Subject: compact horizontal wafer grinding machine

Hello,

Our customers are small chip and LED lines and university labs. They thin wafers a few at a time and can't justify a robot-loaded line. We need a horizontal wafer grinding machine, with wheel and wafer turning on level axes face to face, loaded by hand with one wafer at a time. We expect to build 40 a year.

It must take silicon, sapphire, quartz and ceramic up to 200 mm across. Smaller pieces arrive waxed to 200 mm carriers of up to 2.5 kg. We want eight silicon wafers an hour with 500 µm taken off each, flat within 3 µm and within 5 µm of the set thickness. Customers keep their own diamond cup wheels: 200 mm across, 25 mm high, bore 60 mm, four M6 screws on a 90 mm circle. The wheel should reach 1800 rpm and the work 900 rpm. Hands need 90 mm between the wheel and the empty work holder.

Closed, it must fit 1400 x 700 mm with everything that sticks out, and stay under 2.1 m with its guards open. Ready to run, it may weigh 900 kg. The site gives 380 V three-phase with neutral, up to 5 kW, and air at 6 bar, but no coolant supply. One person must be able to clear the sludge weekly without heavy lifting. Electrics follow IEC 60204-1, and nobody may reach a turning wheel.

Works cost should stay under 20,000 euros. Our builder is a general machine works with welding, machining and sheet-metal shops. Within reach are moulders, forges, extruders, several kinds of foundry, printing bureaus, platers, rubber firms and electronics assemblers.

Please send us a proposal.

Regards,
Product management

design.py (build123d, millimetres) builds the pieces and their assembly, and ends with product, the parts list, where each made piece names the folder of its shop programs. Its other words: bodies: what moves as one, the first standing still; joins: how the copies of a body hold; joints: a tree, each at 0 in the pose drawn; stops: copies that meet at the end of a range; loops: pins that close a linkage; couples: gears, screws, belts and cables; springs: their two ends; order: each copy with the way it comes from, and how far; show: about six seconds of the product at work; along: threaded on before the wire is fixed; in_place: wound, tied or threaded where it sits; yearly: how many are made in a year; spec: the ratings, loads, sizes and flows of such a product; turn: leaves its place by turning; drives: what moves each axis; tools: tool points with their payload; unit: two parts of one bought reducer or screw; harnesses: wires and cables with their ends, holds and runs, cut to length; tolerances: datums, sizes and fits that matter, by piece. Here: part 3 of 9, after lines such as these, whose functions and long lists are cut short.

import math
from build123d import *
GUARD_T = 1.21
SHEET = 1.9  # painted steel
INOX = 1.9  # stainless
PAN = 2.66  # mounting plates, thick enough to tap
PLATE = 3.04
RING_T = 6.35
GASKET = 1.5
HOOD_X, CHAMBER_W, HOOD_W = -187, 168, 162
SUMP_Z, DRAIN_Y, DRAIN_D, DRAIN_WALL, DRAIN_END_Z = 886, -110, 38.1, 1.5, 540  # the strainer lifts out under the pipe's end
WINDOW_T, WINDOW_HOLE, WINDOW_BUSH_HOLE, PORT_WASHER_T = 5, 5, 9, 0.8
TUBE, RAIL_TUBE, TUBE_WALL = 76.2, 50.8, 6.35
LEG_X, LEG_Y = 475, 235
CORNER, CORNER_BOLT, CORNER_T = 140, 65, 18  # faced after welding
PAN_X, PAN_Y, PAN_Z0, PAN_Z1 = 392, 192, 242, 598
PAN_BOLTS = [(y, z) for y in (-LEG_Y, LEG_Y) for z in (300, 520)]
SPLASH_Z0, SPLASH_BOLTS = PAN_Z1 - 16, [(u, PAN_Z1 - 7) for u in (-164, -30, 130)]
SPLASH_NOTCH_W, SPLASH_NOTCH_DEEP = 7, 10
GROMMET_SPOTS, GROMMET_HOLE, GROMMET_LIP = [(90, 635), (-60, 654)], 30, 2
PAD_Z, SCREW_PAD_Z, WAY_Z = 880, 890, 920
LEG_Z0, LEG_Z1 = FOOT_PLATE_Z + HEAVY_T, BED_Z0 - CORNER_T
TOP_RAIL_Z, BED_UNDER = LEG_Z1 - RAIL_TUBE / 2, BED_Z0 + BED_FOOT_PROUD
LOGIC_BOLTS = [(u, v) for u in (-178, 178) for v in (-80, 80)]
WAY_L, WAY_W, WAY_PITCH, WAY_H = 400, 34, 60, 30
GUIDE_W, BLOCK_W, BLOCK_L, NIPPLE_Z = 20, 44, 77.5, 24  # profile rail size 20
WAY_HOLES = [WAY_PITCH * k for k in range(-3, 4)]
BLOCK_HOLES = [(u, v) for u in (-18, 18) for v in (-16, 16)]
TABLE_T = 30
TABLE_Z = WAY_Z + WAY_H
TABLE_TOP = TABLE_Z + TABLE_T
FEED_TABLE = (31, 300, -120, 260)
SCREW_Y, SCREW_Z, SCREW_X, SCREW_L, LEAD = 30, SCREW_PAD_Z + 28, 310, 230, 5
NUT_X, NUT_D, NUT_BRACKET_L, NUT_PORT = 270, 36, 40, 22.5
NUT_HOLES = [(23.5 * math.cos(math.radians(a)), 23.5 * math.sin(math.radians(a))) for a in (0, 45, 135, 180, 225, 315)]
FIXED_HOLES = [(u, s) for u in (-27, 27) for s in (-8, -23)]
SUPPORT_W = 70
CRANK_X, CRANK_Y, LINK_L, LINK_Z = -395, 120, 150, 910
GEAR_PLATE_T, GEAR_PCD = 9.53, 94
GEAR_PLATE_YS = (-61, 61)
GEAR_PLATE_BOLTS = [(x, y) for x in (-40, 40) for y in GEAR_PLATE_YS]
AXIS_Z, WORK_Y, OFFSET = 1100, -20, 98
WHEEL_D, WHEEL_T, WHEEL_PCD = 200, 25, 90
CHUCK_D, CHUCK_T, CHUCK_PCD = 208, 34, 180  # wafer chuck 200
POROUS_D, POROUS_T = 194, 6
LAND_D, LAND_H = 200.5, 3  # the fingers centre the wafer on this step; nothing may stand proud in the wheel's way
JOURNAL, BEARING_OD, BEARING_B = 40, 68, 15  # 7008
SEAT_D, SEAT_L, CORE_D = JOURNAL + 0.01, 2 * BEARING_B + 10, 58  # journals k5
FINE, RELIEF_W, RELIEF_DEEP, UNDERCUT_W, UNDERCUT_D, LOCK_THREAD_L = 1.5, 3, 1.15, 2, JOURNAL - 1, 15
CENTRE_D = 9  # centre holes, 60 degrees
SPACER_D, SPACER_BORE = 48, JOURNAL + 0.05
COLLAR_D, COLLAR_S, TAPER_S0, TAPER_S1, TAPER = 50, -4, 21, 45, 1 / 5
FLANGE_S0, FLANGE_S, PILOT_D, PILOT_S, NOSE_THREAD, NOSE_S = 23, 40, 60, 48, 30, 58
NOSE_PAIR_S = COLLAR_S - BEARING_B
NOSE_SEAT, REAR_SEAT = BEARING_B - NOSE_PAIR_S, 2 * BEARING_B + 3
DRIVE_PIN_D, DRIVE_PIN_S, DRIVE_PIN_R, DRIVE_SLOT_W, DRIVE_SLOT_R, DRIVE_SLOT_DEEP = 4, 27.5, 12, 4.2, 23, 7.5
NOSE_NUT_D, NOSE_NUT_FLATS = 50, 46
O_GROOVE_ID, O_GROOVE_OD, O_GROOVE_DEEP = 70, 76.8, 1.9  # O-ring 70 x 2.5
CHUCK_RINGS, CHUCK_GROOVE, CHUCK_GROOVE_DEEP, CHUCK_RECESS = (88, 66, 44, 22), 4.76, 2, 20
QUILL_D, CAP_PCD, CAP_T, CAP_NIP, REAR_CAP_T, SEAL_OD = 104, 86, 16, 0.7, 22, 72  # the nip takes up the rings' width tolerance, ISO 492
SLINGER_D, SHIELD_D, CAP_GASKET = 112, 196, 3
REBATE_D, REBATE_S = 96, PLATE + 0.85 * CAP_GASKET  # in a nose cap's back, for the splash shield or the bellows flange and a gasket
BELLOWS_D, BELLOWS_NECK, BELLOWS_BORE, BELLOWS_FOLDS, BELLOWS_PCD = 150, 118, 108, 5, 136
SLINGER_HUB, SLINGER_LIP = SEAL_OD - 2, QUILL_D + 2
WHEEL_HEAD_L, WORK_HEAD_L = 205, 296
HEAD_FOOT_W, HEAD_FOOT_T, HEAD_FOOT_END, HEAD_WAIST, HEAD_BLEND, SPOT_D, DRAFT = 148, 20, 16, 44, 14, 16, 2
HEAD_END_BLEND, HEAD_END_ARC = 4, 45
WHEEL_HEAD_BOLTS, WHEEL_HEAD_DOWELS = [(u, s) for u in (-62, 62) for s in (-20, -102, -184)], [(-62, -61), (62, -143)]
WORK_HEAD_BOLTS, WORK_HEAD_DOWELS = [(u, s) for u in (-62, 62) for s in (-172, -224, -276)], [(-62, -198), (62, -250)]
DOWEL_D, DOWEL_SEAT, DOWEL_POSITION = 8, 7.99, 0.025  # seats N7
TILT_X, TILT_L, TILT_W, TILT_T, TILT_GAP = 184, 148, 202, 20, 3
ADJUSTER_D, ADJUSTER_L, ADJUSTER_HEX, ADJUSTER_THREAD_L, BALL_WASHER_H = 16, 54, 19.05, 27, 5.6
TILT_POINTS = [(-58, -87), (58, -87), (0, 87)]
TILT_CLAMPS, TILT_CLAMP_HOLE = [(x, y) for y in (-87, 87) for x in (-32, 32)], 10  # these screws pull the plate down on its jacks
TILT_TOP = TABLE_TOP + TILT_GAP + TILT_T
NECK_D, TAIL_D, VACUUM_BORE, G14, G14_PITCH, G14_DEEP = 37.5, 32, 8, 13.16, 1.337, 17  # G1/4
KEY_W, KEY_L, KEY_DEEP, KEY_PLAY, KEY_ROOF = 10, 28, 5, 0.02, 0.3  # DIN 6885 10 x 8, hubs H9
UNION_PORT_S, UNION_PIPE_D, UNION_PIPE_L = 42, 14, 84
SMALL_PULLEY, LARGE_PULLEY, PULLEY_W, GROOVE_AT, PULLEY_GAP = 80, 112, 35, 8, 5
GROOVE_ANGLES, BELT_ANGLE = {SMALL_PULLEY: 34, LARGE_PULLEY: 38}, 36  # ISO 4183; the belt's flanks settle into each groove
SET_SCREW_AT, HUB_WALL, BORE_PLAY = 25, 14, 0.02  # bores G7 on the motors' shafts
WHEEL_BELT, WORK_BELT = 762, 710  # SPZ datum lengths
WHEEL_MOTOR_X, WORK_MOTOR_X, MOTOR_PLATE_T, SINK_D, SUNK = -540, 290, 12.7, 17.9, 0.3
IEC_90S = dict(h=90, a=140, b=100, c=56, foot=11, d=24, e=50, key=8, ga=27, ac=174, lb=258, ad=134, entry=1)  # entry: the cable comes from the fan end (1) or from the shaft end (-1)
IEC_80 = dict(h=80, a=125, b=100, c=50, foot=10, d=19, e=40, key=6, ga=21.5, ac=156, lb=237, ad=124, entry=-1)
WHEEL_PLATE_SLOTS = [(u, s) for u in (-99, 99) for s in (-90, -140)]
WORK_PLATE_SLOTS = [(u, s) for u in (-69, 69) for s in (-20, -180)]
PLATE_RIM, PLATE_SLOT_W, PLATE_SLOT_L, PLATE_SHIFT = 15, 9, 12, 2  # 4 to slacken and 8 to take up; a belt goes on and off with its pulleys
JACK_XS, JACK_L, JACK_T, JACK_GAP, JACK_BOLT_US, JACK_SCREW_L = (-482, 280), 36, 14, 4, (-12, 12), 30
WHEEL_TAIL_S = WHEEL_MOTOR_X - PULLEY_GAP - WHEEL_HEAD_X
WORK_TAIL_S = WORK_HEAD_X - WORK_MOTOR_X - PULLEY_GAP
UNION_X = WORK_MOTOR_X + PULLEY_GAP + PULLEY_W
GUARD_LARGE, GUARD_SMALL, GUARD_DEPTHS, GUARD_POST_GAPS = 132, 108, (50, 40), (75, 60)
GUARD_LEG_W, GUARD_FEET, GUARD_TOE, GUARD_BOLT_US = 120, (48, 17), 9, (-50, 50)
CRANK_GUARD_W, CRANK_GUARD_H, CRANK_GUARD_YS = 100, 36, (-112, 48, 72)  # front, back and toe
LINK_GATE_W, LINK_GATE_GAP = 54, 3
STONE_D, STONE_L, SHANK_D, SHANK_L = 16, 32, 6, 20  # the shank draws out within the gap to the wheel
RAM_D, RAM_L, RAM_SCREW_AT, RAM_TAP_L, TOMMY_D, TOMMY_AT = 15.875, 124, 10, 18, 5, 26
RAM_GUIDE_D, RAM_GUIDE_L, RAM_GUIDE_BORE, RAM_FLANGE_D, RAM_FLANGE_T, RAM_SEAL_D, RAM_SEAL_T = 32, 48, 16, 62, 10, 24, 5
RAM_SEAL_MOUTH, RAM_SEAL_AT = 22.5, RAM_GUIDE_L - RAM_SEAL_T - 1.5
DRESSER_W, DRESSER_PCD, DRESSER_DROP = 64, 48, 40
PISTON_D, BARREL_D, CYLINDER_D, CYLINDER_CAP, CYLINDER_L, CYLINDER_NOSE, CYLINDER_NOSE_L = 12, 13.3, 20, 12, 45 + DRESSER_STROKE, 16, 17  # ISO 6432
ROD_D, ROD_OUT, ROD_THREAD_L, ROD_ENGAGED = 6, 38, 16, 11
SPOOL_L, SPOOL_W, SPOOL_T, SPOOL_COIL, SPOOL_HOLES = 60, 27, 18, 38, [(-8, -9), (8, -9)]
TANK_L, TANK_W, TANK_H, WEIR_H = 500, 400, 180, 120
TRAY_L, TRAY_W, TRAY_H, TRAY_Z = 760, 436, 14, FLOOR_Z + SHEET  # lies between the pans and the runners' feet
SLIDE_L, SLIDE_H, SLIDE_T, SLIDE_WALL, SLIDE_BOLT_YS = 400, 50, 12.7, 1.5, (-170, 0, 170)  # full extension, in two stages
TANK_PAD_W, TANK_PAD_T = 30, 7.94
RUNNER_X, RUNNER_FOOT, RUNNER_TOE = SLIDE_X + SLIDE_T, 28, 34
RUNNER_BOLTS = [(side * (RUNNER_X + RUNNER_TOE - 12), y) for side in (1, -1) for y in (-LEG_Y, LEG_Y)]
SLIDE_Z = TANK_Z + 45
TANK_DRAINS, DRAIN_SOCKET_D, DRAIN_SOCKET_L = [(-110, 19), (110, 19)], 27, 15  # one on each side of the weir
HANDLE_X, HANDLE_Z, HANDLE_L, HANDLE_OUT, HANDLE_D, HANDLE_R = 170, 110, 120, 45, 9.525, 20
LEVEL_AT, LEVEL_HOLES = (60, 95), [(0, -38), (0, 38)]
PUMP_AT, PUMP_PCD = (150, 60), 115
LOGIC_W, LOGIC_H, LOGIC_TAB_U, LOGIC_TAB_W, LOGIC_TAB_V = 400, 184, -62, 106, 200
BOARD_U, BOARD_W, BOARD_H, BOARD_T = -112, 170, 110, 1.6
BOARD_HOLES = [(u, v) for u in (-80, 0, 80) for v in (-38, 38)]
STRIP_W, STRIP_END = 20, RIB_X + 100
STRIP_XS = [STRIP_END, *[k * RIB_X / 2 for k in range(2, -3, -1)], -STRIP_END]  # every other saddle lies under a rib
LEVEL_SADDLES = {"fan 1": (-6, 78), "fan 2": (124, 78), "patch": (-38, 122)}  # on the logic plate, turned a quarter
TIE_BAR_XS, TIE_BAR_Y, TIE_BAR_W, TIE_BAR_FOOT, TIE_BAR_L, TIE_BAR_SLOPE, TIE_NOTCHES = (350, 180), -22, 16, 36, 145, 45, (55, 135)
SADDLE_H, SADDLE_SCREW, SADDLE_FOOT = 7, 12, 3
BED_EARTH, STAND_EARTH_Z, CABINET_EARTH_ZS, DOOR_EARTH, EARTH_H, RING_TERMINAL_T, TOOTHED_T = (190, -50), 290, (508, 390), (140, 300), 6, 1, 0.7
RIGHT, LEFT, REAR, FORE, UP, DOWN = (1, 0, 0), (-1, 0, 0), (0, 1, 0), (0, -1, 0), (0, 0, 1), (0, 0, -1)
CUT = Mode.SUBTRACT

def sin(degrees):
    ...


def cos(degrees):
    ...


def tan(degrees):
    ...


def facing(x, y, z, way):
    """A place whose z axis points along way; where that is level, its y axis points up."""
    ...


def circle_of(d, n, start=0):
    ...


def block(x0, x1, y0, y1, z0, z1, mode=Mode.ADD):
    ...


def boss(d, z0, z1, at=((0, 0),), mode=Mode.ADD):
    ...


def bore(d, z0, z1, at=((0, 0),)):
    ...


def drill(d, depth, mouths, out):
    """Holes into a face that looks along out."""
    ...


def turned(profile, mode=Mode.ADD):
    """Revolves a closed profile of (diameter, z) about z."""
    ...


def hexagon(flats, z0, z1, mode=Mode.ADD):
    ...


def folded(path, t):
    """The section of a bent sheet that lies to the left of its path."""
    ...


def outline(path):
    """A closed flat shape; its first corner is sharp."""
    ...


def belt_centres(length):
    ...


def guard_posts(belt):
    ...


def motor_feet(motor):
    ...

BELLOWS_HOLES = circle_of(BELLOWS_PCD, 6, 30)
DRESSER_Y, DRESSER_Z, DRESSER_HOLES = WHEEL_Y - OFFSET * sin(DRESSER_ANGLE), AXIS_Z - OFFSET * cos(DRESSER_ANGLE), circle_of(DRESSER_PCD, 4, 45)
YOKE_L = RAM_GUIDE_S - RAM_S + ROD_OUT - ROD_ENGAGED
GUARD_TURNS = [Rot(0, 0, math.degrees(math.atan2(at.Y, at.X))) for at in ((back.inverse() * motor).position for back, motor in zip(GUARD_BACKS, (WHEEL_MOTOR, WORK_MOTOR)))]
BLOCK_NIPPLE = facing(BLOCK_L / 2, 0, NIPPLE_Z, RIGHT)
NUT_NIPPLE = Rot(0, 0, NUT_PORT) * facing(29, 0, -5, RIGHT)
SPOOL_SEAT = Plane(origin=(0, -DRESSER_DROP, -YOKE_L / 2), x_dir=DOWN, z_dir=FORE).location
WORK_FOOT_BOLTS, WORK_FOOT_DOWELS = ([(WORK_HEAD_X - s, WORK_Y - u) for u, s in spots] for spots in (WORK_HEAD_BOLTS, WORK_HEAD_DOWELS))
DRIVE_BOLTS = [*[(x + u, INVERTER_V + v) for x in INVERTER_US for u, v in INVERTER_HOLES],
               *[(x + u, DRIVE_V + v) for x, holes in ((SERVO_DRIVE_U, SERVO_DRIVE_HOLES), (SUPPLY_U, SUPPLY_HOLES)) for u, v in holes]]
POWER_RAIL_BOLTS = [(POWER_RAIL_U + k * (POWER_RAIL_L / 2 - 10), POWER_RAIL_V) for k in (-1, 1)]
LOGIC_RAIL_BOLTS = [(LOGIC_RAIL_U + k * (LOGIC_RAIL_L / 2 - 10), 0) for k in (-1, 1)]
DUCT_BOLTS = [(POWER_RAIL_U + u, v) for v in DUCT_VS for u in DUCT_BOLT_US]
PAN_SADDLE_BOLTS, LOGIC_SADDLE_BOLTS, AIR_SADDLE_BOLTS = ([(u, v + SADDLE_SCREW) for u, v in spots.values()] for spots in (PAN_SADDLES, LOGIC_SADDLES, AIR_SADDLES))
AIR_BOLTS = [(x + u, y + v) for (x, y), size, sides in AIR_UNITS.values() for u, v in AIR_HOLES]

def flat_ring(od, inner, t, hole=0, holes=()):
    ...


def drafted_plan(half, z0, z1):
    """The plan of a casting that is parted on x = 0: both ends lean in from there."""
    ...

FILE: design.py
def housing_casting(length, height, bolts):
    """A barrel along -z on a waisted pedestal; the sole lies at y = -height."""
    foot0, foot1 = min(s for u, s in bolts) - HEAD_FOOT_END, max(s for u, s in bolts) + HEAD_FOOT_END
    half, waist, toe = HEAD_FOOT_W / 2, HEAD_WAIST / 2, HEAD_FOOT_T + 1.5 - height
    heel = toe + (half - waist) * tan(DRAFT)
    with BuildPart() as housing:
        with BuildSketch(Plane.XY.offset(foot0)) as section:
            Circle(QUILL_D / 2)
            add(outline([(-half, -height), (half, -height), (half, toe, 3), (waist, heel, HEAD_BLEND), (waist, 0), (-waist, 0), (-waist, heel, HEAD_BLEND), (-half, toe, 3)]))
            fillet([corner for corner in section.vertices() if abs(abs(corner.X) - waist) < 0.01 and corner.Y > -QUILL_D / 2], HEAD_BLEND)
        extrude(amount=foot1 - foot0)
        with BuildSketch(Plane.XZ):
            add(drafted_plan(half + 1, foot0, foot1))
        extrude(amount=height, both=True, mode=Mode.INTERSECT)
        boss(QUILL_D, 0, -length)
        for z, way in ((foot0 + 1, -1), (foot1 - 1, 1)):  # the pedestal's ends blend into the barrel
            root, rim = QUILL_D / 2, QUILL_D / 2 + HEAD_END_BLEND + 0.5
            with BuildSketch(Plane.XZ.rotated((0, 0, -90 - HEAD_END_ARC / 2))):
                add(outline([(root - 1, z - way), (rim, z - way), (rim, z), (root, z, HEAD_END_BLEND), *[(r, z + way * (rim - root)) for r in (root, root - 1)]]))
            revolve(axis=Axis.Z, revolution_arc=HEAD_END_ARC)
    return housing.part


def spindle_housing(length, height, bolts, dowels):
    seat = HEAD_FOOT_T - height
    with BuildPart() as housing:
        add(housing_casting(length, height, bolts))
        turned([(0, 0), (BEARING_OD + 2, 0), (BEARING_OD, -1), (BEARING_OD, -NOSE_SEAT), (CORE_D, -NOSE_SEAT),  # the nose pair takes the thrust, the rear pair floats
                (CORE_D, REAR_SEAT - length), (BEARING_OD, REAR_SEAT - length), (BEARING_OD, 1 - length), (BEARING_OD + 2, -length), (0, -length)], CUT)
        bore(5, 0, -14, circle_of(CAP_PCD, 6))
        bore(5, -length, 14 - length, circle_of(CAP_PCD, 4, 45))
        drill(SPOT_D, 4, [(u, seat + 4, s) for u, s in bolts], REAR)
        drill(9, HEAD_FOOT_T, [(u, seat, s) for u, s in bolts], REAR)
        drill(DOWEL_D + 0.02, HEAD_FOOT_T + 4, [(u, seat + 4, s) for u, s in dowels], REAR)  # F7
    return housing.part


def make_wheel_housing():
    return spindle_housing(WHEEL_HEAD_L, AXIS_Z - TABLE_TOP, WHEEL_HEAD_BOLTS, WHEEL_HEAD_DOWELS)


def make_work_housing():
    return spindle_housing(WORK_HEAD_L, AXIS_Z - TILT_TOP, WORK_HEAD_BOLTS, WORK_HEAD_DOWELS)


def taper_d(s):
    return JOURNAL - TAPER * (s - TAPER_S0)


def centre_hole(d, z, way):
    turned([(0, z), (d, z), (0, z + way * d / 2 / tan(30))], CUT)


def spindle_shaft(length, tail):
    """From the nose: thread, taper, seal collar, two journals with a waist between, lock nut thread, neck and pulley seat."""
    end, waist0, waist1, lock = tail - PULLEY_W, COLLAR_S - SEAT_L, SEAT_L - length, -1 - length
    nose_root, lock_root, seat = NOSE_THREAD - 2 * RELIEF_DEEP, JOURNAL - 2 * RELIEF_DEEP, TAIL_D - 0.02
    with BuildPart() as shaft:
        turned([(0, NOSE_S), (nose_root, NOSE_S), (NOSE_THREAD, NOSE_S - RELIEF_DEEP), (NOSE_THREAD, TAPER_S1 + RELIEF_W), (nose_root, TAPER_S1 + RELIEF_W), (nose_root, TAPER_S1),
                (taper_d(TAPER_S1), TAPER_S1), (taper_d(FLANGE_S0), FLANGE_S0), (UNDERCUT_D, FLANGE_S0), (UNDERCUT_D, TAPER_S0),
                (COLLAR_D - 1, TAPER_S0), (COLLAR_D, TAPER_S0 - 1), (COLLAR_D, COLLAR_S), (UNDERCUT_D, COLLAR_S), (UNDERCUT_D, COLLAR_S - UNDERCUT_W),
                (SEAT_D, COLLAR_S - UNDERCUT_W), (SEAT_D, waist0), (UNDERCUT_D, waist0 - 2), (UNDERCUT_D, waist1 + 2), (SEAT_D, waist1), (SEAT_D, lock + RELIEF_W),
                (lock_root, lock + RELIEF_W), (lock_root, lock), (JOURNAL, lock), (JOURNAL, -length - LOCK_THREAD_L), (NECK_D, lock - LOCK_THREAD_L),
                (NECK_D, tail), (seat, tail), (seat, end + 1), (TAIL_D - 2, end), (0, end)])
        centre_hole(CENTRE_D, NOSE_S, -1)
        centre_hole(CENTRE_D, end, 1)
        with BuildSketch(Plane.XZ.offset(KEY_DEEP - TAIL_D / 2)):  # key seat
            with Locations((0, tail - PULLEY_W / 2)):
                SlotOverall(KEY_L, KEY_W, rotation=90)
        extrude(amount=-KEY_DEEP, mode=CUT)
        drill(DRIVE_PIN_D, JOURNAL / 2 - DRIVE_PIN_R + 1.5, [(0, JOURNAL / 2, DRIVE_PIN_S)], REAR)
    return shaft.part


def make_wheel_shaft():
    return spindle_shaft(WHEEL_HEAD_L, WHEEL_TAIL_S)


def make_work_shaft():
    end = WORK_TAIL_S - PULLEY_W
    with BuildPart() as shaft:
        add(spindle_shaft(WORK_HEAD_L, WORK_TAIL_S))
        bore(VACUUM_BORE, NOSE_S, end)
        bore(G14, end, end + G14_DEEP)  # G1/4, for the rotary union
    return shaft.part


def spacer_length(head_length):
    return head_length + NOSE_PAIR_S - 3 * BEARING_B


def make_wheel_spacer():
    return flat_ring(SPACER_D, SPACER_BORE, spacer_length(WHEEL_HEAD_L))


def make_work_spacer():
    return flat_ring(SPACER_D, SPACER_BORE, spacer_length(WORK_HEAD_L))


def make_nose_cap():
    """Clamps the outer rings of the nose pair before its flange meets the housing, and seats the lip seal."""
    with BuildPart() as cap:
        turned([(62, COLLAR_S), (BEARING_OD - 1, COLLAR_S), (BEARING_OD - 0.05, COLLAR_S + 0.5), (BEARING_OD - 0.05, CAP_NIP),
                (REBATE_D, CAP_NIP), (REBATE_D, REBATE_S), (QUILL_D, REBATE_S), (QUILL_D, CAP_T - 0.5),
                (QUILL_D - 1, CAP_T), (SEAL_OD + 1, CAP_T), (SEAL_OD, CAP_T - 1.5), (SEAL_OD, 3), (COLLAR_D + 2, 3), (COLLAR_D + 2, 0), (62, 0)])
        bore(5.5, 0, CAP_T, circle_of(CAP_PCD, 6))
        bore(9.5, CAP_T - 6, CAP_T, circle_of(CAP_PCD, 6))
        drill(3, 18, [(0, -QUILL_D / 2, CAP_T - 3.5)], FORE)  # the labyrinth drains at its lowest point
    return cap.part


def make_rear_cap():
    with BuildPart() as cap:
        turned([(BEARING_OD + 1, 0), (QUILL_D, 0), (QUILL_D, REAR_CAP_T - 1), (QUILL_D - 2, REAR_CAP_T), (NECK_D + 0.6, REAR_CAP_T), (NECK_D + 0.6, REAR_CAP_T - 5), (BEARING_OD + 1, REAR_CAP_T - 5)])
        bore(5.5, 0, REAR_CAP_T, circle_of(CAP_PCD, 4, 45))
        bore(9.5, 10, REAR_CAP_T, circle_of(CAP_PCD, 4, 45))
    return cap.part


def make_slinger():
    """Pressed on the shaft's collar; hub and lip reach into and over the nose cap as a labyrinth."""
    with BuildPart() as slinger:
        turned([(COLLAR_D + 1, -4), (SLINGER_HUB, -4), (SLINGER_HUB, 0), (SLINGER_LIP, 0), (SLINGER_LIP, -3), (SLINGER_D, -3), (SLINGER_D, 3), (COLLAR_D - 0.05, 3),
                (COLLAR_D - 0.05, -3)])
    return slinger.part


def nose_flange(d, hole, pcd):
    """Sits on the taper; a slot in its back takes the drive pin."""
    with BuildPart() as flange:
        turned([(taper_d(FLANGE_S0), FLANGE_S0), (d - 1, FLANGE_S0), (d, FLANGE_S0 + 0.5), (d, FLANGE_S - 0.5), (d - 1, FLANGE_S), (PILOT_D - 0.03, FLANGE_S),
                (PILOT_D - 0.03, PILOT_S - 1), (PILOT_D - 2, PILOT_S), (taper_d(PILOT_S), PILOT_S)])
        bore(hole, FLANGE_S0, FLANGE_S, circle_of(pcd, 4, 45))
        with BuildSketch(Plane.XY.offset(FLANGE_S0)):
            SlotCenterPoint((0, DRIVE_SLOT_R / 2), (0, DRIVE_SLOT_R), DRIVE_SLOT_W)
        extrude(amount=DRIVE_SLOT_DEEP, mode=CUT)
    return flange.part


def make_wheel_flange():
    return nose_flange(SLINGER_D, 6, WHEEL_PCD)


def make_chuck_flange():
    with BuildPart() as flange:
        add(nose_flange(CHUCK_D - 8, 6.6, CHUCK_PCD))
        with BuildSketch(Plane.XY.offset(FLANGE_S)):
            Circle(O_GROOVE_OD / 2)
            Circle(O_GROOVE_ID / 2, mode=CUT)
        extrude(amount=-O_GROOVE_DEEP, mode=CUT)
    return flange.part


def make_nose_nut():
    with BuildPart() as nut:
        boss(NOSE_NUT_D, 0, NOSE_S - PILOT_S)
        chamfer(nut.edges().filter_by(GeomType.CIRCLE), 0.5)
        Box(NOSE_NUT_FLATS, 2 * NOSE_NUT_D, NOSE_NUT_D, mode=Mode.INTERSECT)  # spanner flats
        bore(NOSE_THREAD, 0, NOSE_S - PILOT_S)
    return nut.part


def make_chuck_body():
    """Ring and cross grooves behind the porous plate lead to the shaft's bore."""
    floor, step = CHUCK_T - POROUS_T, CHUCK_T - LAND_H
    with BuildPart() as chuck:
        turned([(PILOT_D + 2, 0), (CHUCK_D - 1, 0), (CHUCK_D, 0.5), (CHUCK_D, step - 0.5), (CHUCK_D - 1, step), (LAND_D, step), (LAND_D, CHUCK_T),
                (POROUS_D + 0.2, CHUCK_T), (POROUS_D + 0.2, floor), (VACUUM_BORE, floor), (VACUUM_BORE, CHUCK_RECESS), (PILOT_D, CHUCK_RECESS), (PILOT_D, 1)])
        with BuildSketch(Plane.XY.offset(floor)):
            for r in CHUCK_RINGS:
                Circle(r + CHUCK_GROOVE / 2)
                Circle(r - CHUCK_GROOVE / 2, mode=CUT)
            for turn in (0, 90):
                Rectangle(2 * CHUCK_RINGS[0], CHUCK_GROOVE, rotation=turn)
        extrude(amount=-CHUCK_GROOVE_DEEP, mode=CUT)
        bore(6, 0, 17, circle_of(CHUCK_PCD, 4, 45))
    return chuck.part


def make_porous_plate():
    with BuildPart() as plate:
        boss(POROUS_D, 0, POROUS_T)
        chamfer(plate.edges().sort_by(Axis.Z)[0], 0.8)
    return plate.part


def make_cap_gasket():
    """The nose cap squeezes it, and so clamps the ring behind it on the housing's face."""
    return flat_ring(QUILL_D, REBATE_D, CAP_GASKET)


def make_splash_shield():
    return flat_ring(SHIELD_D, REBATE_D + 0.3, PLATE)


def make_bellows_flange():
    return flat_ring(BELLOWS_D, REBATE_D + 0.3, PLATE, 4.5, BELLOWS_HOLES)


def make_bellows_clamp():
    """Half of a ring that lies behind a flange of the bellows; three screws draw it up."""
    with BuildPart() as clamp:
        add(flat_ring(BELLOWS_D, BELLOWS_NECK + 3, PLATE, 4, BELLOWS_HOLES))
        block(-BELLOWS_D, BELLOWS_D, -BELLOWS_D, 0.5, 0, PLATE, CUT)
    return clamp.part


def make_tilt_plate():
    with BuildPart() as plate:
        with BuildSketch():
            RectangleRounded(TILT_L, TILT_W, 6)
        extrude(amount=TILT_T)
        bore(ADJUSTER_D, 0, TILT_T, TILT_POINTS)
        bore(TILT_CLAMP_HOLE, 0, TILT_T, TILT_CLAMPS)
        with Locations((-TILT_X, -WORK_Y)):
            bore(8, 0, TILT_T, WORK_FOOT_BOLTS)
            bore(DOWEL_SEAT, 0, TILT_T, WORK_FOOT_DOWELS)
    return plate.part


def make_tilt_adjuster():
    """A jack, M16 x 1, turned from hexagon bar; the lock screws beside it load its thread and its tip."""
    root = ADJUSTER_D - 1.6
    with BuildPart() as jack:
        turned([(0, 0), (root, 0), (ADJUSTER_D, 0.8), (ADJUSTER_D, ADJUSTER_THREAD_L), (root, ADJUSTER_THREAD_L), (root, ADJUSTER_L), (0, ADJUSTER_L)])
        hexagon(ADJUSTER_HEX, ADJUSTER_THREAD_L + RELIEF_W, ADJUSTER_L)
    return jack.part


def make_union_stay():
    """The union's port pipe passes through its eye, so that the union floats but cannot turn."""
    reach = UNION_X + UNION_PORT_S - FEED_TABLE[1]
    top = AXIS_Z - 70 - TABLE_Z
    with BuildPart() as stay:
        with BuildSketch(Plane.XZ):
            add(folded([(reach + 14, top), (0, top), (0, 7)], PLATE))
        extrude(amount=20, both=True)
        bore(UNION_PIPE_D + 0.4, top, top - PLATE, [(reach, 0)])
        drill(5.5, PLATE, [(PLATE, u, TABLE_T / 2) for u in (-10, 10)], RIGHT)
    return stay.part


def pulley(datum, shaft, key, key_top):
    """One SPZ groove (ISO 4183), with a keyway and a set screw over the key."""
    rim, root, hub = datum + 4, datum - 18, shaft + 2 * HUB_WALL
    flank = tan(GROOVE_ANGLES[datum] / 2)
    wide, narrow = 4.25 + 2 * flank, 4.25 - 9 * flank
    with BuildPart() as wheel:
        turned([(shaft, 0.8), (shaft + 1.6, 0), (rim - 1, 0), (rim, 0.5), (rim, GROOVE_AT - wide), (root, GROOVE_AT - narrow), (root, GROOVE_AT + narrow), (rim, GROOVE_AT + wide),
                (rim, 2 * GROOVE_AT - 0.5), (rim - 1, 2 * GROOVE_AT), (hub, 2 * GROOVE_AT), (hub, PULLEY_W - 1), (hub - 2, PULLEY_W), (shaft, PULLEY_W)])
        block(-(key + KEY_PLAY) / 2, (key + KEY_PLAY) / 2, 0, key_top + KEY_ROOF, 0, PULLEY_W, CUT)
        drill(6, hub / 2, [(0, hub / 2, SET_SCREW_AT)], REAR)
    return wheel.part


def key_top(motor):
    return motor["ga"] - motor["d"] / 2


def make_spindle_pulley():
    return pulley(LARGE_PULLEY, TAIL_D, 10, TAIL_D / 2 + 3)


def make_wheel_motor_pulley():
    return pulley(SMALL_PULLEY, IEC_90S["d"] + BORE_PLAY, IEC_90S["key"], key_top(IEC_90S))


def make_work_motor_pulley():
    return pulley(SMALL_PULLEY, IEC_80["d"] + BORE_PLAY, IEC_80["key"], key_top(IEC_80))


def motor_plate(motor, slots, shift):
    """Lies under the motor with y along the shaft, away from the pulley; it slides on its open slots to tension the belt."""
    spots = motor_feet(motor) + slots
    half, near, far = max(u for u, s in spots) + PLATE_RIM, max(s for u, s in spots) + 15, min(s for u, s in spots) - 15
    with BuildPart() as plate:
        with BuildSketch():
            with Locations((shift, -(near + far) / 2)):
                RectangleRounded(2 * half, near - far, 2)
            with Locations(*[(shift + math.copysign(half, u), -s) for u, s in slots]):
                SlotCenterToCenter(2 * PLATE_RIM + PLATE_SLOT_L, PLATE_SLOT_W, mode=CUT)
        extrude(amount=MOTOR_PLATE_T)
        with Locations(*[facing(u, -s, 0, DOWN) for u, s in motor_feet(motor)]):
            CounterSinkHole(9 / 2, SINK_D / 2 + SUNK, counter_sink_angle=90)
    return plate.part


def make_wheel_motor_plate():
    return motor_plate(IEC_90S, WHEEL_PLATE_SLOTS, PLATE_SHIFT)


def make_work_motor_plate():
    return motor_plate(IEC_80, WORK_PLATE_SLOTS, -PLATE_SHIFT)


def make_jack_block():
    """Its screw pushes a motor plate away from the spindle."""
    with BuildPart() as jack:
        with BuildSketch():
            RectangleRounded(JACK_L, JACK_T, 2)
        extrude(amount=JACK_T)
        bore(5.5, 0, JACK_T, [(u, 0) for u in JACK_BOLT_US])
        drill(6, JACK_T, [(0, JACK_T / 2, JACK_T / 2)], REAR)
    return jack.part


# Guards

def belt_loop(length, large, small):
    """Two arcs of these radii and their tangents, from the spindle at the origin to the motor along +x."""
    centres = belt_centres(length)
    lean = math.degrees(math.asin((large - small) / centres))
    a, b = Vector(large * sin(lean), large * cos(lean)), Vector(centres + small * sin(lean), small * cos(lean))
    return Wire([Edge.make_line(a, b), Edge.make_three_point_arc(b, (centres + small, 0), (b.X, -b.Y)),
                 Edge.make_line((b.X, -b.Y), (a.X, -a.Y)), Edge.make_three_point_arc((a.X, -a.Y), (-large, 0), a)])


def guard_outline(belt, inset=0):
    return Face(belt_loop(belt, GUARD_LARGE / 2 - inset, GUARD_SMALL / 2 - inset))


def guard_back(belt, turn, foot):
    """Stands on the slide behind the pulleys; the motor's shaft passes a slot, so that the belt can be tensioned."""
    sole = TABLE_TOP - AXIS_Z
    with BuildPart() as back:
        with BuildSketch(Plane.YZ):
            add(folded([(0, 0), (sole, 0), (sole, -foot - GUARD_TOE)], PAN))
        extrude(amount=GUARD_LEG_W / 2, both=True)
        with BuildSketch(Plane(turn)):
            add(guard_outline(belt))
            with Locations((belt_centres(belt), 0)):
                SlotCenterToCenter(PLATE_SLOT_L, 34, mode=CUT)
            with Locations(*guard_posts(belt)):
                Circle(5 / 2, mode=CUT)
        extrude(amount=-PAN)
        bore(42, 0, -PAN)
        drill(5.5, PAN, [(u, sole, -foot) for u in GUARD_BOLT_US], FORE)
    return back.part


def guard_band(belt, deep):
    with BuildPart() as band:
        with BuildSketch():
            add(guard_outline(belt))
            add(guard_outline(belt, GUARD_T), mode=CUT)
        extrude(amount=deep)
    return band.part


def guard_face(belt):
    with BuildPart() as face:
        with BuildSketch():
            add(guard_outline(belt))
        extrude(amount=GUARD_T)
        bore(5.5, 0, GUARD_T, guard_posts(belt))
    return face.part


def make_wheel_guard_back():
    return guard_back(WHEEL_BELT, GUARD_TURNS[0], GUARD_FEET[0])


def make_wheel_guard_band():
    return guard_band(WHEEL_BELT, GUARD_DEPTHS[0])


def make_wheel_guard_face():
    return guard_face(WHEEL_BELT)


def make_work_guard_back():
    return guard_back(WORK_BELT, GUARD_TURNS[1], GUARD_FEET[1])


def make_work_guard_band():
    return guard_band(WORK_BELT, GUARD_DEPTHS[1])


def make_work_guard_face():
    with BuildPart() as face:
        add(guard_face(WORK_BELT))
        bore(32, 0, GUARD_T)  # for the union's rotor
    return face.part


def make_crank_guard():
    """A tunnel over crank and link; its toe lies under the rear screws of the gearmotor's plate."""
    half, (front, back, toe) = CRANK_GUARD_W / 2, CRANK_GUARD_YS
    with BuildPart() as guard:
        with BuildSketch(Plane.XZ.offset(-front)):
            add(folded([(half, 0), (half, CRANK_GUARD_H), (-half, CRANK_GUARD_H), (-half, 0)], GUARD_T))
        extrude(amount=front - back + 2 * GUARD_T)
        with BuildSketch(Plane.YZ):
            add(folded([(toe, GUARD_T), (back, GUARD_T), (back, CRANK_GUARD_H), (0, CRANK_GUARD_H)], GUARD_T))
        extrude(amount=half - 2 * GUARD_T, both=True)
        bore(6.6, 0, GUARD_T, [(x, y) for x, y in GEAR_PLATE_BOLTS if y > 0])
    return guard.part


def make_crank_guard_front():
    """Floor and front of the tunnel, with a gate for the link; it lies under the front screws of the gearmotor's plate."""
    front, toe = CRANK_GUARD_YS[0], GEAR_PLATE_YS[0] + GUARD_TOE
    with BuildPart() as guard:
        with BuildSketch(Plane.YZ):
            add(folded([(front, CRANK_GUARD_H - 2 * GUARD_T), (front, 0), (toe, 0)], GUARD_T))
        extrude(amount=CRANK_GUARD_W / 2 - 2 * GUARD_T, both=True)
        block(-LINK_GATE_W / 2, LINK_GATE_W / 2, front, front + GUARD_T, LINK_Z - LINK_GATE_GAP - PAD_Z - GEAR_PLATE_T, CRANK_GUARD_H, CUT)
        bore(6.6, 0, GUARD_T, [(x, y) for x, y in GEAR_PLATE_BOLTS if y < 0])
    return guard.part

# Dresser

def make_dresser_ring():
    return flat_ring(DRESSER_W, RAM_GUIDE_D + 0.3, RING_T, 5, DRESSER_HOLES)


def make_dresser_gasket():
    return flat_ring(RAM_FLANGE_D, RAM_GUIDE_D + 0.3, GASKET, 5.5, DRESSER_HOLES)


def make_dresser_guide():
    """A plain bearing that runs wet; its nose reaches into the chamber and holds the ram's wiper in a groove."""
    with BuildPart() as guide:
        turned([(RAM_GUIDE_BORE, 0), (RAM_FLANGE_D - 1, 0), (RAM_FLANGE_D, 0.5), (RAM_FLANGE_D, RAM_FLANGE_T), (RAM_GUIDE_D, RAM_FLANGE_T), (RAM_GUIDE_D, RAM_GUIDE_L - 1),
                (RAM_GUIDE_D - 2, RAM_GUIDE_L), (RAM_SEAL_MOUTH, RAM_GUIDE_L), (RAM_SEAL_MOUTH, RAM_SEAL_AT), (RAM_GUIDE_BORE, RAM_SEAL_AT)])
        bore(RAM_SEAL_D, RAM_SEAL_AT, RAM_SEAL_AT + RAM_SEAL_T)
        bore(5.5, 0, RAM_FLANGE_T, DRESSER_HOLES)
    return guide.part


def make_dresser_ram():
    """The piston rod screws into its tail, while a bar in the cross hole holds it; a set screw clamps the stone's shank in its nose."""
    with BuildPart() as ram:
        boss(RAM_D, 0, RAM_L)
        chamfer(ram.edges().filter_by(GeomType.CIRCLE), 1)
        bore(ROD_D, 0, RAM_TAP_L)
        bore(SHANK_D, RAM_L, RAM_L - SHANK_L - 1)
        drill(5, RAM_D / 2, [(0, RAM_D / 2, RAM_L - RAM_SCREW_AT)], REAR)
        drill(TOMMY_D, RAM_D, [(0, RAM_D / 2, TOMMY_AT)], REAR)
    return ram.part


def make_dresser_yoke():
    """One leg lies on the guide's flange at z = 0, the other takes the cylinder's nose; the valve hangs under it."""
    with BuildPart() as yoke:
        with BuildSketch(Plane.YZ):
            add(folded([(RAM_FLANGE_D / 2, 0), (-DRESSER_DROP, 0), (-DRESSER_DROP, -YOKE_L), (CYLINDER_NOSE, -YOKE_L)], PLATE))
        extrude(amount=DRESSER_W / 2, both=True)
        bore(RAM_GUIDE_BORE + 4, 0, -PLATE)
        bore(5.5, 0, -PLATE, DRESSER_HOLES)
        bore(CYLINDER_NOSE + 0.5, PLATE - YOKE_L, -YOKE_L)
        with Locations(SPOOL_SEAT):
            bore(3, 0, -PLATE, SPOOL_HOLES)
    return yoke.part


# Coolant tank and mounting plates

def trough(long, wide, high):
    """Front, floor and back of a vessel; flat plates close its ends."""
    half = wide / 2
    with BuildPart() as sheet:
        with BuildSketch(Plane.YZ):
            add(folded([(-half, high), (-half, 0), (half, 0), (half, high)], INOX))
        extrude(amount=long / 2 - INOX, both=True)
    return sheet.part


def trough_plate(wide, high, inset=0):
    half = wide / 2 - inset
    with BuildPart() as plate:
        with BuildSketch(Plane.YZ):
            add(outline([(-half, high), (-half, inset, 2 * INOX - inset), (half, inset, 2 * INOX - inset), (half, high)]))
        extrude(amount=INOX / 2, both=True)
    return plate.part


def make_drip_tray():
    return trough(TRAY_L, TRAY_W, TRAY_H)


def make_tray_end():
    return trough_plate(TRAY_W, TRAY_H)


def make_tray_runner():
    """Bridges the tray from one low rail to the other, and carries a slide on its face at x = 0."""
    half, arch, high = LEG_Y + RUNNER_FOOT / 2, LEG_Y - RUNNER_FOOT / 2, SLIDE_Z - TRAY_Z
    with BuildPart() as runner:
        with BuildSketch(Plane.XZ):
            add(folded([(0, high + SLIDE_H / 2), (0, 0), (RUNNER_TOE, 0)], PLATE))
        extrude(amount=half, both=True)
        block(0, RUNNER_TOE, -arch, arch, 0, TRAY_H + 4, CUT)
        bore(7, 0, PLATE, [(x - RUNNER_X, y) for x, y in RUNNER_BOLTS if x > 0])
        drill(5, PLATE, [(0, y, high) for y in SLIDE_BOLT_YS], LEFT)
    return runner.part


def make_tank_pad():
    """Takes a slide's screws, so that none passes the tank's wall."""
    with BuildPart() as pad:
        with BuildSketch():
            RectangleRounded(SLIDE_L - 20, TANK_PAD_W, 4)
        extrude(amount=TANK_PAD_T)
        bore(5, 0, TANK_PAD_T, [(y, 0) for y in SLIDE_BOLT_YS])
    return pad.part


def make_tank():
    with BuildPart() as tank:
        add(trough(TANK_L, TANK_W, TANK_H))
        drill(10.5, INOX, [(LEVEL_AT[0] + u, -TANK_W / 2, LEVEL_AT[1] + v) for u, v in LEVEL_HOLES], FORE)
        drill(19, INOX, [(x, -TANK_W / 2, z) for x, z in TANK_DRAINS], FORE)
    return tank.part


def make_tank_handle():
    half = HANDLE_L / 2
    with BuildPart() as handle:
        with BuildLine(Plane.XZ):
            FilletPolyline((-half, 0), (-half, HANDLE_OUT), (half, HANDLE_OUT), (half, 0), radius=HANDLE_R)
        with BuildSketch():
            with Locations((-half, 0)):
                Circle(HANDLE_D / 2)
        sweep()
    return handle.part


def make_tank_end():
    return trough_plate(TANK_W, TANK_H)


def make_tank_weir():
    return trough_plate(TANK_W, WEIR_H, INOX)


def make_tank_lid():
    half = TANK_W / 2 + 2 * PAN + 0.5
    with BuildPart() as lid:
        with BuildSketch(Plane.YZ):
            add(folded([(half, -16), (half, PAN), (-half, PAN), (-half, -16)], PAN))
        extrude(amount=TANK_L / 2 + 2, both=True)
        bore(100, 0, PAN, [PUMP_AT, (HOOD_X, DRAIN_Y)])
        with Locations(PUMP_AT):
            bore(6.6, 0, PAN, circle_of(PUMP_PCD, 4, 45))
    return lid.part


def mounting_pan(tapped):
    """A pan between two legs, which also parts its bay from the tank; units sit on z = 0, and y is the height over its lower edge."""
    flange, edge = LEG_X - TUBE / 2 - PAN_X - PAN, LEG_Y + 15
    with BuildPart() as pan:
        with BuildSketch(Plane.XZ):
            add(folded([(-edge, flange), (-PAN_Y, flange), (-PAN_Y, -PAN), (PAN_Y, -PAN), (PAN_Y, flange), (edge, flange)], PAN))
        extrude(amount=PAN_Z0 - PAN_Z1)
        bore(7, flange, flange + PAN, [(y, z - PAN_Z0) for y, z in PAN_BOLTS])
        bore(4, 0, -PAN, [(u, v - PAN_Z0) for u, v in tapped])
    return pan.part


def make_drive_pan():
    return mounting_pan(DRIVE_BOLTS + POWER_RAIL_BOLTS + DUCT_BOLTS + PAN_SADDLE_BOLTS + SPLASH_BOLTS)


def make_splash_wall():
    """Laps over the drive pan's back, and shuts the drives' bay off from the coolant up to the bed; y is the height over its lower edge."""
    half, back, reach, tongue = PAN_Y + SHEET + 0.5, -PAN - SHEET, LEG_X - TUBE / 2 - PAN_X - PAN - 6, LEG_Y + TUBE / 2 - CORNER - 2
    with BuildPart() as wall:
        with BuildSketch(Plane.XZ):
            add(folded([(-half, reach), (-half, back), (half, back), (half, reach)], SHEET))
        extrude(amount=SPLASH_Z0 - LEG_Z1 + 2)
        block(-tongue, tongue, 0, BED_UNDER - 2 - SPLASH_Z0, back, -PAN)
        with BuildSketch(Plane.XY.offset(back)):  # notches for the tips of the pan's screws
            with Locations(*[(u, 0) for u, v in DRIVE_BOLTS + PAN_SADDLE_BOLTS if v > SPLASH_Z0 - SPLASH_NOTCH_W]):
                SlotOverall(2 * SPLASH_NOTCH_DEEP, SPLASH_NOTCH_W, rotation=90)
        extrude(amount=SHEET, mode=CUT)
        bore(4.5, -PAN, back, [(u, v - SPLASH_Z0) for u, v in SPLASH_BOLTS])
        bore(GROMMET_HOLE, -PAN, back, [(u, v - SPLASH_Z0) for u, v in GROMMET_SPOTS])
    return wall.part


def make_air_pan():
    return mounting_pan(AIR_BOLTS + AIR_SADDLE_BOLTS)


def make_logic_plate():
    """Its tab holds the loom that rises to the controls."""
    with BuildPart() as plate:
        with BuildSketch() as blank:
            Rectangle(LOGIC_W, LOGIC_H)
            with Locations((LOGIC_TAB_U, LOGIC_TAB_V / 2)):
                Rectangle(LOGIC_TAB_W, LOGIC_TAB_V)
            fillet(blank.vertices(), 5)
        extrude(amount=-PAN)
        bore(6.6, 0, -PAN, [*LOGIC_BOLTS, BED_EARTH])
        bore(4, 0, -PAN, LOGIC_RAIL_BOLTS + LOGIC_SADDLE_BOLTS + [(u + SADDLE_SCREW, v) for u, v in LEVEL_SADDLES.values()])
        bore(4.2, 0, -PAN, [(BOARD_U + u, v) for u, v in BOARD_HOLES])
    return plate.part


def make_saddle_strip():
    """Bridges the bed's cells, so that a loom can be tied between the ribs too."""
    with BuildPart() as strip:
        with BuildSketch():
            RectangleRounded(2 * (STRIP_END + STRIP_W), STRIP_W, 4)
        extrude(amount=PAN)
        bore(4.5, 0, PAN, [(x, 0) for x in STRIP_XS[1::2]])
        bore(4, 0, PAN, [(x, 0) for x in STRIP_XS[::2]])
    return strip.part


def make_tie_bar():
    """Hangs from the right cover, and keeps the controls' cables off the work head."""
    with BuildPart() as bar:
        with BuildSketch(Plane.YZ):
            add(folded([(TIE_BAR_FOOT, 0), (0, 0), (-TIE_BAR_L * cos(TIE_BAR_SLOPE), -TIE_BAR_L * sin(TIE_BAR_SLOPE))], SHEET))
        extrude(amount=TIE_BAR_W / 2, both=True)
        with Locations(*[Rot(TIE_BAR_SLOPE, 0, 0) * Pos(x, -s) for s in TIE_NOTCHES for x in (-TIE_BAR_W / 2, TIE_BAR_W / 2)]):
            Box(6, 6, 4 * SHEET, mode=CUT)
    return bar.part


def make_interface_board():
    """Fuses the 24 V lines, chains the guard switches, and lamps each signal between the controller and the machine."""
    with BuildPart() as board:
        with BuildSketch():
            Rectangle(BOARD_W, BOARD_H)
        extrude(amount=BOARD_T)
        bore(3.2, 0, BOARD_T, BOARD_HOLES)
    return board.part


# Standard parts

CAP_HEADS = {3: (5.5, 2.5), 4: (7, 3), 5: (8.5, 4), 6: (10, 5), 8: (13, 6), 12: (18, 10)}  # head, key
BUTTON_HEADS = {4: (7.6, 2.2, 2.5), 5: (9.5, 2.75, 3), 6: (10.5, 3.3, 4)}  # head, height, key
NUTS = {4: (7, 3.2), 5: (8, 4.7), 6: (10, 5.2), 8: (13, 6.8), 10: (16, 8.4), 20: (30, 18)}  # flats, height
CLINCH_NUTS = {4: (7.9, 5.4), 5: (8.7, 6.4)}  # body, shank
WASHER_T = 1.6


def make_cap_screw(d, length):
    head, key = CAP_HEADS[d]
    with BuildPart() as screw:
        turned([(0, d), (head - 0.2 * d, d), (head, 0.9 * d), (head, 0), (d, 0), (d, 0.5 - length), (d - 1, -length), (0, -length)])
        hexagon(key, 0.45 * d, d, CUT)
    return screw.part


def make_button_screw(d, length):
    head, high, key = BUTTON_HEADS[d]
    with BuildPart() as screw:
        boss(head, 0, high)
        fillet(screw.edges().sort_by(Axis.Z)[-1], 0.85 * high)
        boss(d, 0, -length)
        hexagon(key, 0.4 * high, high, CUT)
    return screw.part


def make_countersunk_screw(length):  # M8
    with BuildPart() as screw:
        turned([(0, 0), (SINK_D, 0), (8, 4 - SINK_D / 2), (8, -length), (0, -length)])
        hexagon(5, -3.5, 0, CUT)
    return screw.part


def make_hex_bolt(d, length):
    with BuildPart() as bolt:
        hexagon(NUTS[d][0], 0, round(2 * d / 3, 1))
        boss(d, 0, -length)
    return bolt.part


def make_set_screw(d, length):
    with BuildPart() as screw:
        turned([(0, 0), (d, 0), (d, d / 6 - length), (2 * d / 3, -length), (0, -length)])
        hexagon(d / 2, -d / 2, 0, CUT)
    return screw.part


def hex_nut(d, flats, high):
    with BuildPart() as nut:
        hexagon(flats, 0, high)
        bore(d, 0, high)
    return nut.part


def make_nut(d):
    return hex_nut(d, *NUTS[d])


def make_clinch_nut(d):
    body, shank = CLINCH_NUTS[d]
    with BuildPart() as nut:
        turned([(d, 2), (body, 2), (body, 0), (shank, 0), (shank, -0.9), (d, -0.9)])
    return nut.part


def make_washer():  # M8
    return flat_ring(16, 8.4, WASHER_T)


def make_porthole_washer():  # M4
    return flat_ring(9, 4.3, PORT_WASHER_T)


def make_guard_post_nut():
    return hex_nut(5, 8, 2.5)


def make_jack_nut():
    return hex_nut(6, 10, 3.2)


def make_shim():
    return flat_ring(17, 12.1, 1)


def make_wave_washer():  # DIN 137 M4, drawn flat
    return flat_ring(9, 4.3, 0.5)


def make_standoff():
    return flat_ring(4.2, 3, 10)


def make_guard_post(length):
    with BuildPart() as post:
        hexagon(8, 0, length)
        boss(5, 0, -6)
        bore(5, length, length - 10)
    return post.part


def make_o_ring():
    with BuildPart() as ring:
        Torus(72.5 / 2, 2.5 / 2)
    return ring.part


def make_shaft_key():  # DIN 6885 A 10 x 8 x 28
    with BuildPart() as key:
        with BuildSketch(Plane.XZ):
            SlotOverall(KEY_L, KEY_W, rotation=90)
        extrude(amount=-8)
    return key.part


def make_dowel(d, length):  # ISO 8734, m6
    with BuildPart() as pin:
        turned([(0, 0), (0.9 * d, 0), (d + 0.01, d / 5), (d + 0.01, length - d / 5), (0.9 * d, length), (0, length)])
    return pin.part


def make_spring_pin(d, length):  # ISO 8752, drawn closed to its hole
    with BuildPart() as pin:
        boss(d, 0, length)
        chamfer(pin.edges().filter_by(GeomType.CIRCLE), d / 10)
        bore(0.6 * d, 0, length)
        block(0, d, -d / 16, d / 16, 0, length, CUT)
    return pin.part


def make_toothed_washer():  # DIN 6797 A 6.4, drawn pressed flat
    with BuildPart() as washer:
        with BuildSketch():
            Circle(11 / 2)
            Circle(6.4 / 2, mode=CUT)
            with PolarLocations(11 / 2, 8):
                Rectangle(2.2, 1.4, mode=CUT)
        extrude(amount=TOOTHED_T)
    return washer.part


def make_circlip():  # DIN 471 15 x 1
    with BuildPart() as ring:
        with BuildSketch():
            with Locations((0, 0.4)):
                Circle(8.9)
            with Locations((0, -8)):
                Rectangle(10, 5)
            Circle(14.3 / 2, mode=CUT)
            Rectangle(3.3, 12, align=(Align.CENTER, Align.MAX), mode=CUT)
            with Locations((-3.3, -8.6), (3.3, -8.6)):
                Circle(1.7 / 2, mode=CUT)
        extrude(amount=1)
    return ring.part


def make_cone_seat():  # DIN 6319 D
    with BuildPart() as seat:
        turned([(9.6, 0), (17, 0), (17, 3.5), (14.5, 3.5), (9.6, 2.1)])
    return seat.part


def make_ball_washer():  # DIN 6319 C, from the underside of its seat; its ball as a cone
    with BuildPart() as washer:
        turned([(8.4, 2.1), (9.6, 2.1), (14.5, 3.5), (17, 4.8), (17, BALL_WASHER_H), (8.4, BALL_WASHER_H)])
    return washer.part


def make_grease_nipple(angled=False):  # DIN 71412, M6
    head = Face(Wire.make_polygon([(d / 2, 0, z) for d, z in ((0, -2), (6, -2), (6, 0), (4.9, 1.4), (4.9, 2.8), (6.5, 3.8), (6.5, 4.9), (3.2, 7.5), (0, 7.5))]))
    with BuildPart() as nipple:
        boss(6, 0, -5.5)
        hexagon(9 if angled else 7, 0, 9 if angled else 3)
        with Locations(facing(0, -4.5, 5, FORE) if angled else Pos(0, 0, 3)):
            add(Solid.revolve(head, 360, Axis.Z))
    return nipple.part


def make_foot():
    with BuildPart() as foot:
        turned([(0, 0), (90, 0), (90, 6), (106, 6), (110, 8), (110, 14), (96, 24), (42, 40), (32, 45), (28, 51), (20, 51), (20, 209), (18, 210), (0, 210)])
    return foot.part


# Bearings, guides and drives

BALL_D, BALLS, BALL_PCD = 8.12, 17, (JOURNAL + BEARING_OD) / 2


def make_bearing_outer():
    """Its back lies on z = 0."""
    with BuildPart() as ring:
        turned([(BALL_PCD + 3.2, 0), (BEARING_OD - 2, 0), (BEARING_OD, 1), (BEARING_OD, BEARING_B - 1), (BEARING_OD - 2, BEARING_B), (BALL_PCD + 7.6, BEARING_B),
                (BALL_PCD + 7.6, BEARING_B / 2), (BALL_PCD + 3.2, BEARING_B / 2)])
        with Locations((0, 0, BEARING_B / 2)):
            Torus(BALL_PCD / 2, 0.52 * BALL_D, mode=CUT)
    return ring.part


def make_bearing_inner():
    with BuildPart() as ring:
        turned([(JOURNAL + 2, 0), (BALL_PCD - 4.9, 0), (BALL_PCD - 4.9, BEARING_B), (JOURNAL + 2, BEARING_B), (JOURNAL, BEARING_B - 1), (JOURNAL, 1)])
        with Locations((0, 0, BEARING_B / 2)):
            with PolarLocations(BALL_PCD / 2, BALLS):
                Sphere(BALL_D / 2)
    return ring.part


def make_link_bearing_inner():  # 6001
    return flat_ring(17.1, 12, 8)


def make_link_bearing_outer():
    return flat_ring(28, 17.3, 8)


def lock_nut(thread, od, face, wide, slot):
    with BuildPart() as nut:
        turned([(thread, 0), (face, 0), (od, 1.5), (od, wide), (thread, wide)])
        with PolarLocations(od / 2, 4):
            Box(4.5, slot, 3 * wide, mode=CUT)
    return nut.part


def make_spindle_lock_nut():
    return lock_nut(JOURNAL, 58, 52, 14, 6)


def make_screw_lock_nut():
    return lock_nut(15, 25, 21, 8, 3)


def make_lip_seal():  # 50 x 72 x 8
    with BuildPart() as seal:
        turned([(COLLAR_D + 2, 0), (SEAL_OD, 0), (SEAL_OD, 8), (SEAL_OD - 4, 8), (SEAL_OD - 4, 2), (COLLAR_D + 6, 2), (COLLAR_D + 5, 7), (COLLAR_D, 7), (COLLAR_D, 5)])
    return seal.part


def rail_section(play=0):
    half = [(10, 0), (10, 6), (7.3, 8), (7.3, 11), (10, 13), (10, 16), (8.5, 17.5)]
    right = [(y + play, z + play * (z > 15)) for y, z in half]
    return outline([*right, *[(-y, z) for y, z in right[::-1]]])


def make_guide_rail():  # size 20
    holes = [(x, 0) for x in WAY_HOLES]
    with BuildPart() as rail:
        with BuildSketch(Plane.YZ):
            add(rail_section())
        extrude(amount=WAY_L / 2, both=True)
        bore(6, 0, 9, holes)
        bore(9.5, 9, 17.5, holes)
    return rail.part


def make_guide_block():
    with BuildPart() as carriage:
        block(-25.25, 25.25, -BLOCK_W / 2, BLOCK_W / 2, 4.6, WAY_H)
        block(-BLOCK_L / 2, BLOCK_L / 2, -21, 21, 4.6, WAY_H - 1)  # end caps and wipers
        with Locations(BLOCK_NIPPLE):
            bore(6, 0, -8)
        with BuildSketch(Plane.YZ):
            add(rail_section(0.04))
        extrude(amount=40, both=True, mode=CUT)
        bore(5, WAY_H, WAY_H - 8, BLOCK_HOLES)
    return carriage.part


def make_ball_screw():
    """The fixed bearing's shoulder lies on z = 0."""
    with BuildPart() as screw:
        turned([(0, -67), (12, -67), (12, -47), (15, -47), (15, 0), (20, 0), (20, SCREW_L), (15, SCREW_L), (15, SCREW_L + 12.5), (14, SCREW_L + 13), (0, SCREW_L + 13)])
        turned([(14.3, SCREW_L + 9), (16, SCREW_L + 9), (16, SCREW_L + 10.1), (14.3, SCREW_L + 10.1)], CUT)  # circlip groove
    return screw.part


def make_ball_nut():
    with BuildPart() as nut:
        turned([(20.1, -10), (58, -10), (58, 0), (NUT_D - 0.02, 0), (NUT_D - 0.02, 40), (NUT_D - 2, 41), (20.1, 41)])
        Box(60, 44, 100, mode=Mode.INTERSECT)
        bore(6.6, -10, 0, NUT_HOLES)
        with Locations(NUT_NIPPLE):
            bore(6, 0, -7)
    return nut.part


def support_block(z0, z1, seat, holes):
    with BuildPart() as support:
        block(-SUPPORT_W / 2, SUPPORT_W / 2, -28, 10, z0, z1)
        block(-20, 20, 10, 20, z0, z1)
        bore(seat, z0, z1)
        drill(6.6, 38, [(u, 10, s) for u, s in holes], REAR)
    return support.part


def make_fixed_support():  # BK15
    with BuildPart() as support:
        add(support_block(-29, -2, 24.1, FIXED_HOLES))
        block(-19, 19, -19, 19, -35, -29)
        bore(24.1, -35, -29)
    return support.part


def make_fixed_support_inner():
    with BuildPart() as inner:
        boss(24, 0, -37)
        bore(15, 0, -37)
    return inner.part


def make_free_support():  # BF15
    return support_block(-10, 10, 32.06, [(-27, 0), (27, 0)])


def make_free_support_bearing():
    with BuildPart() as bearing:
        boss(32, -4.5, 4.5)
        chamfer(bearing.edges(), 0.4)
        with Locations((0, 0, 4.5), (0, 0, -4.5)):  # shields
            Torus(11.75, 1.36, mode=CUT)
        bore(15, -4.5, 4.5)
    return bearing.part


def make_coupling():
    waves = [point for z in (15, 19, 23, 27) for point in ((32, z), (38, z), (38, z + 2), (32, z + 2))]
    with BuildPart() as coupling:
        turned([(12, 0), (40, 0), (40, 14), (32, 14), *waves, (32, 30), (40, 30), (40, 44), (14, 44), (14, 30), (28, 30), (28, 14), (12, 14)])
    return coupling.part
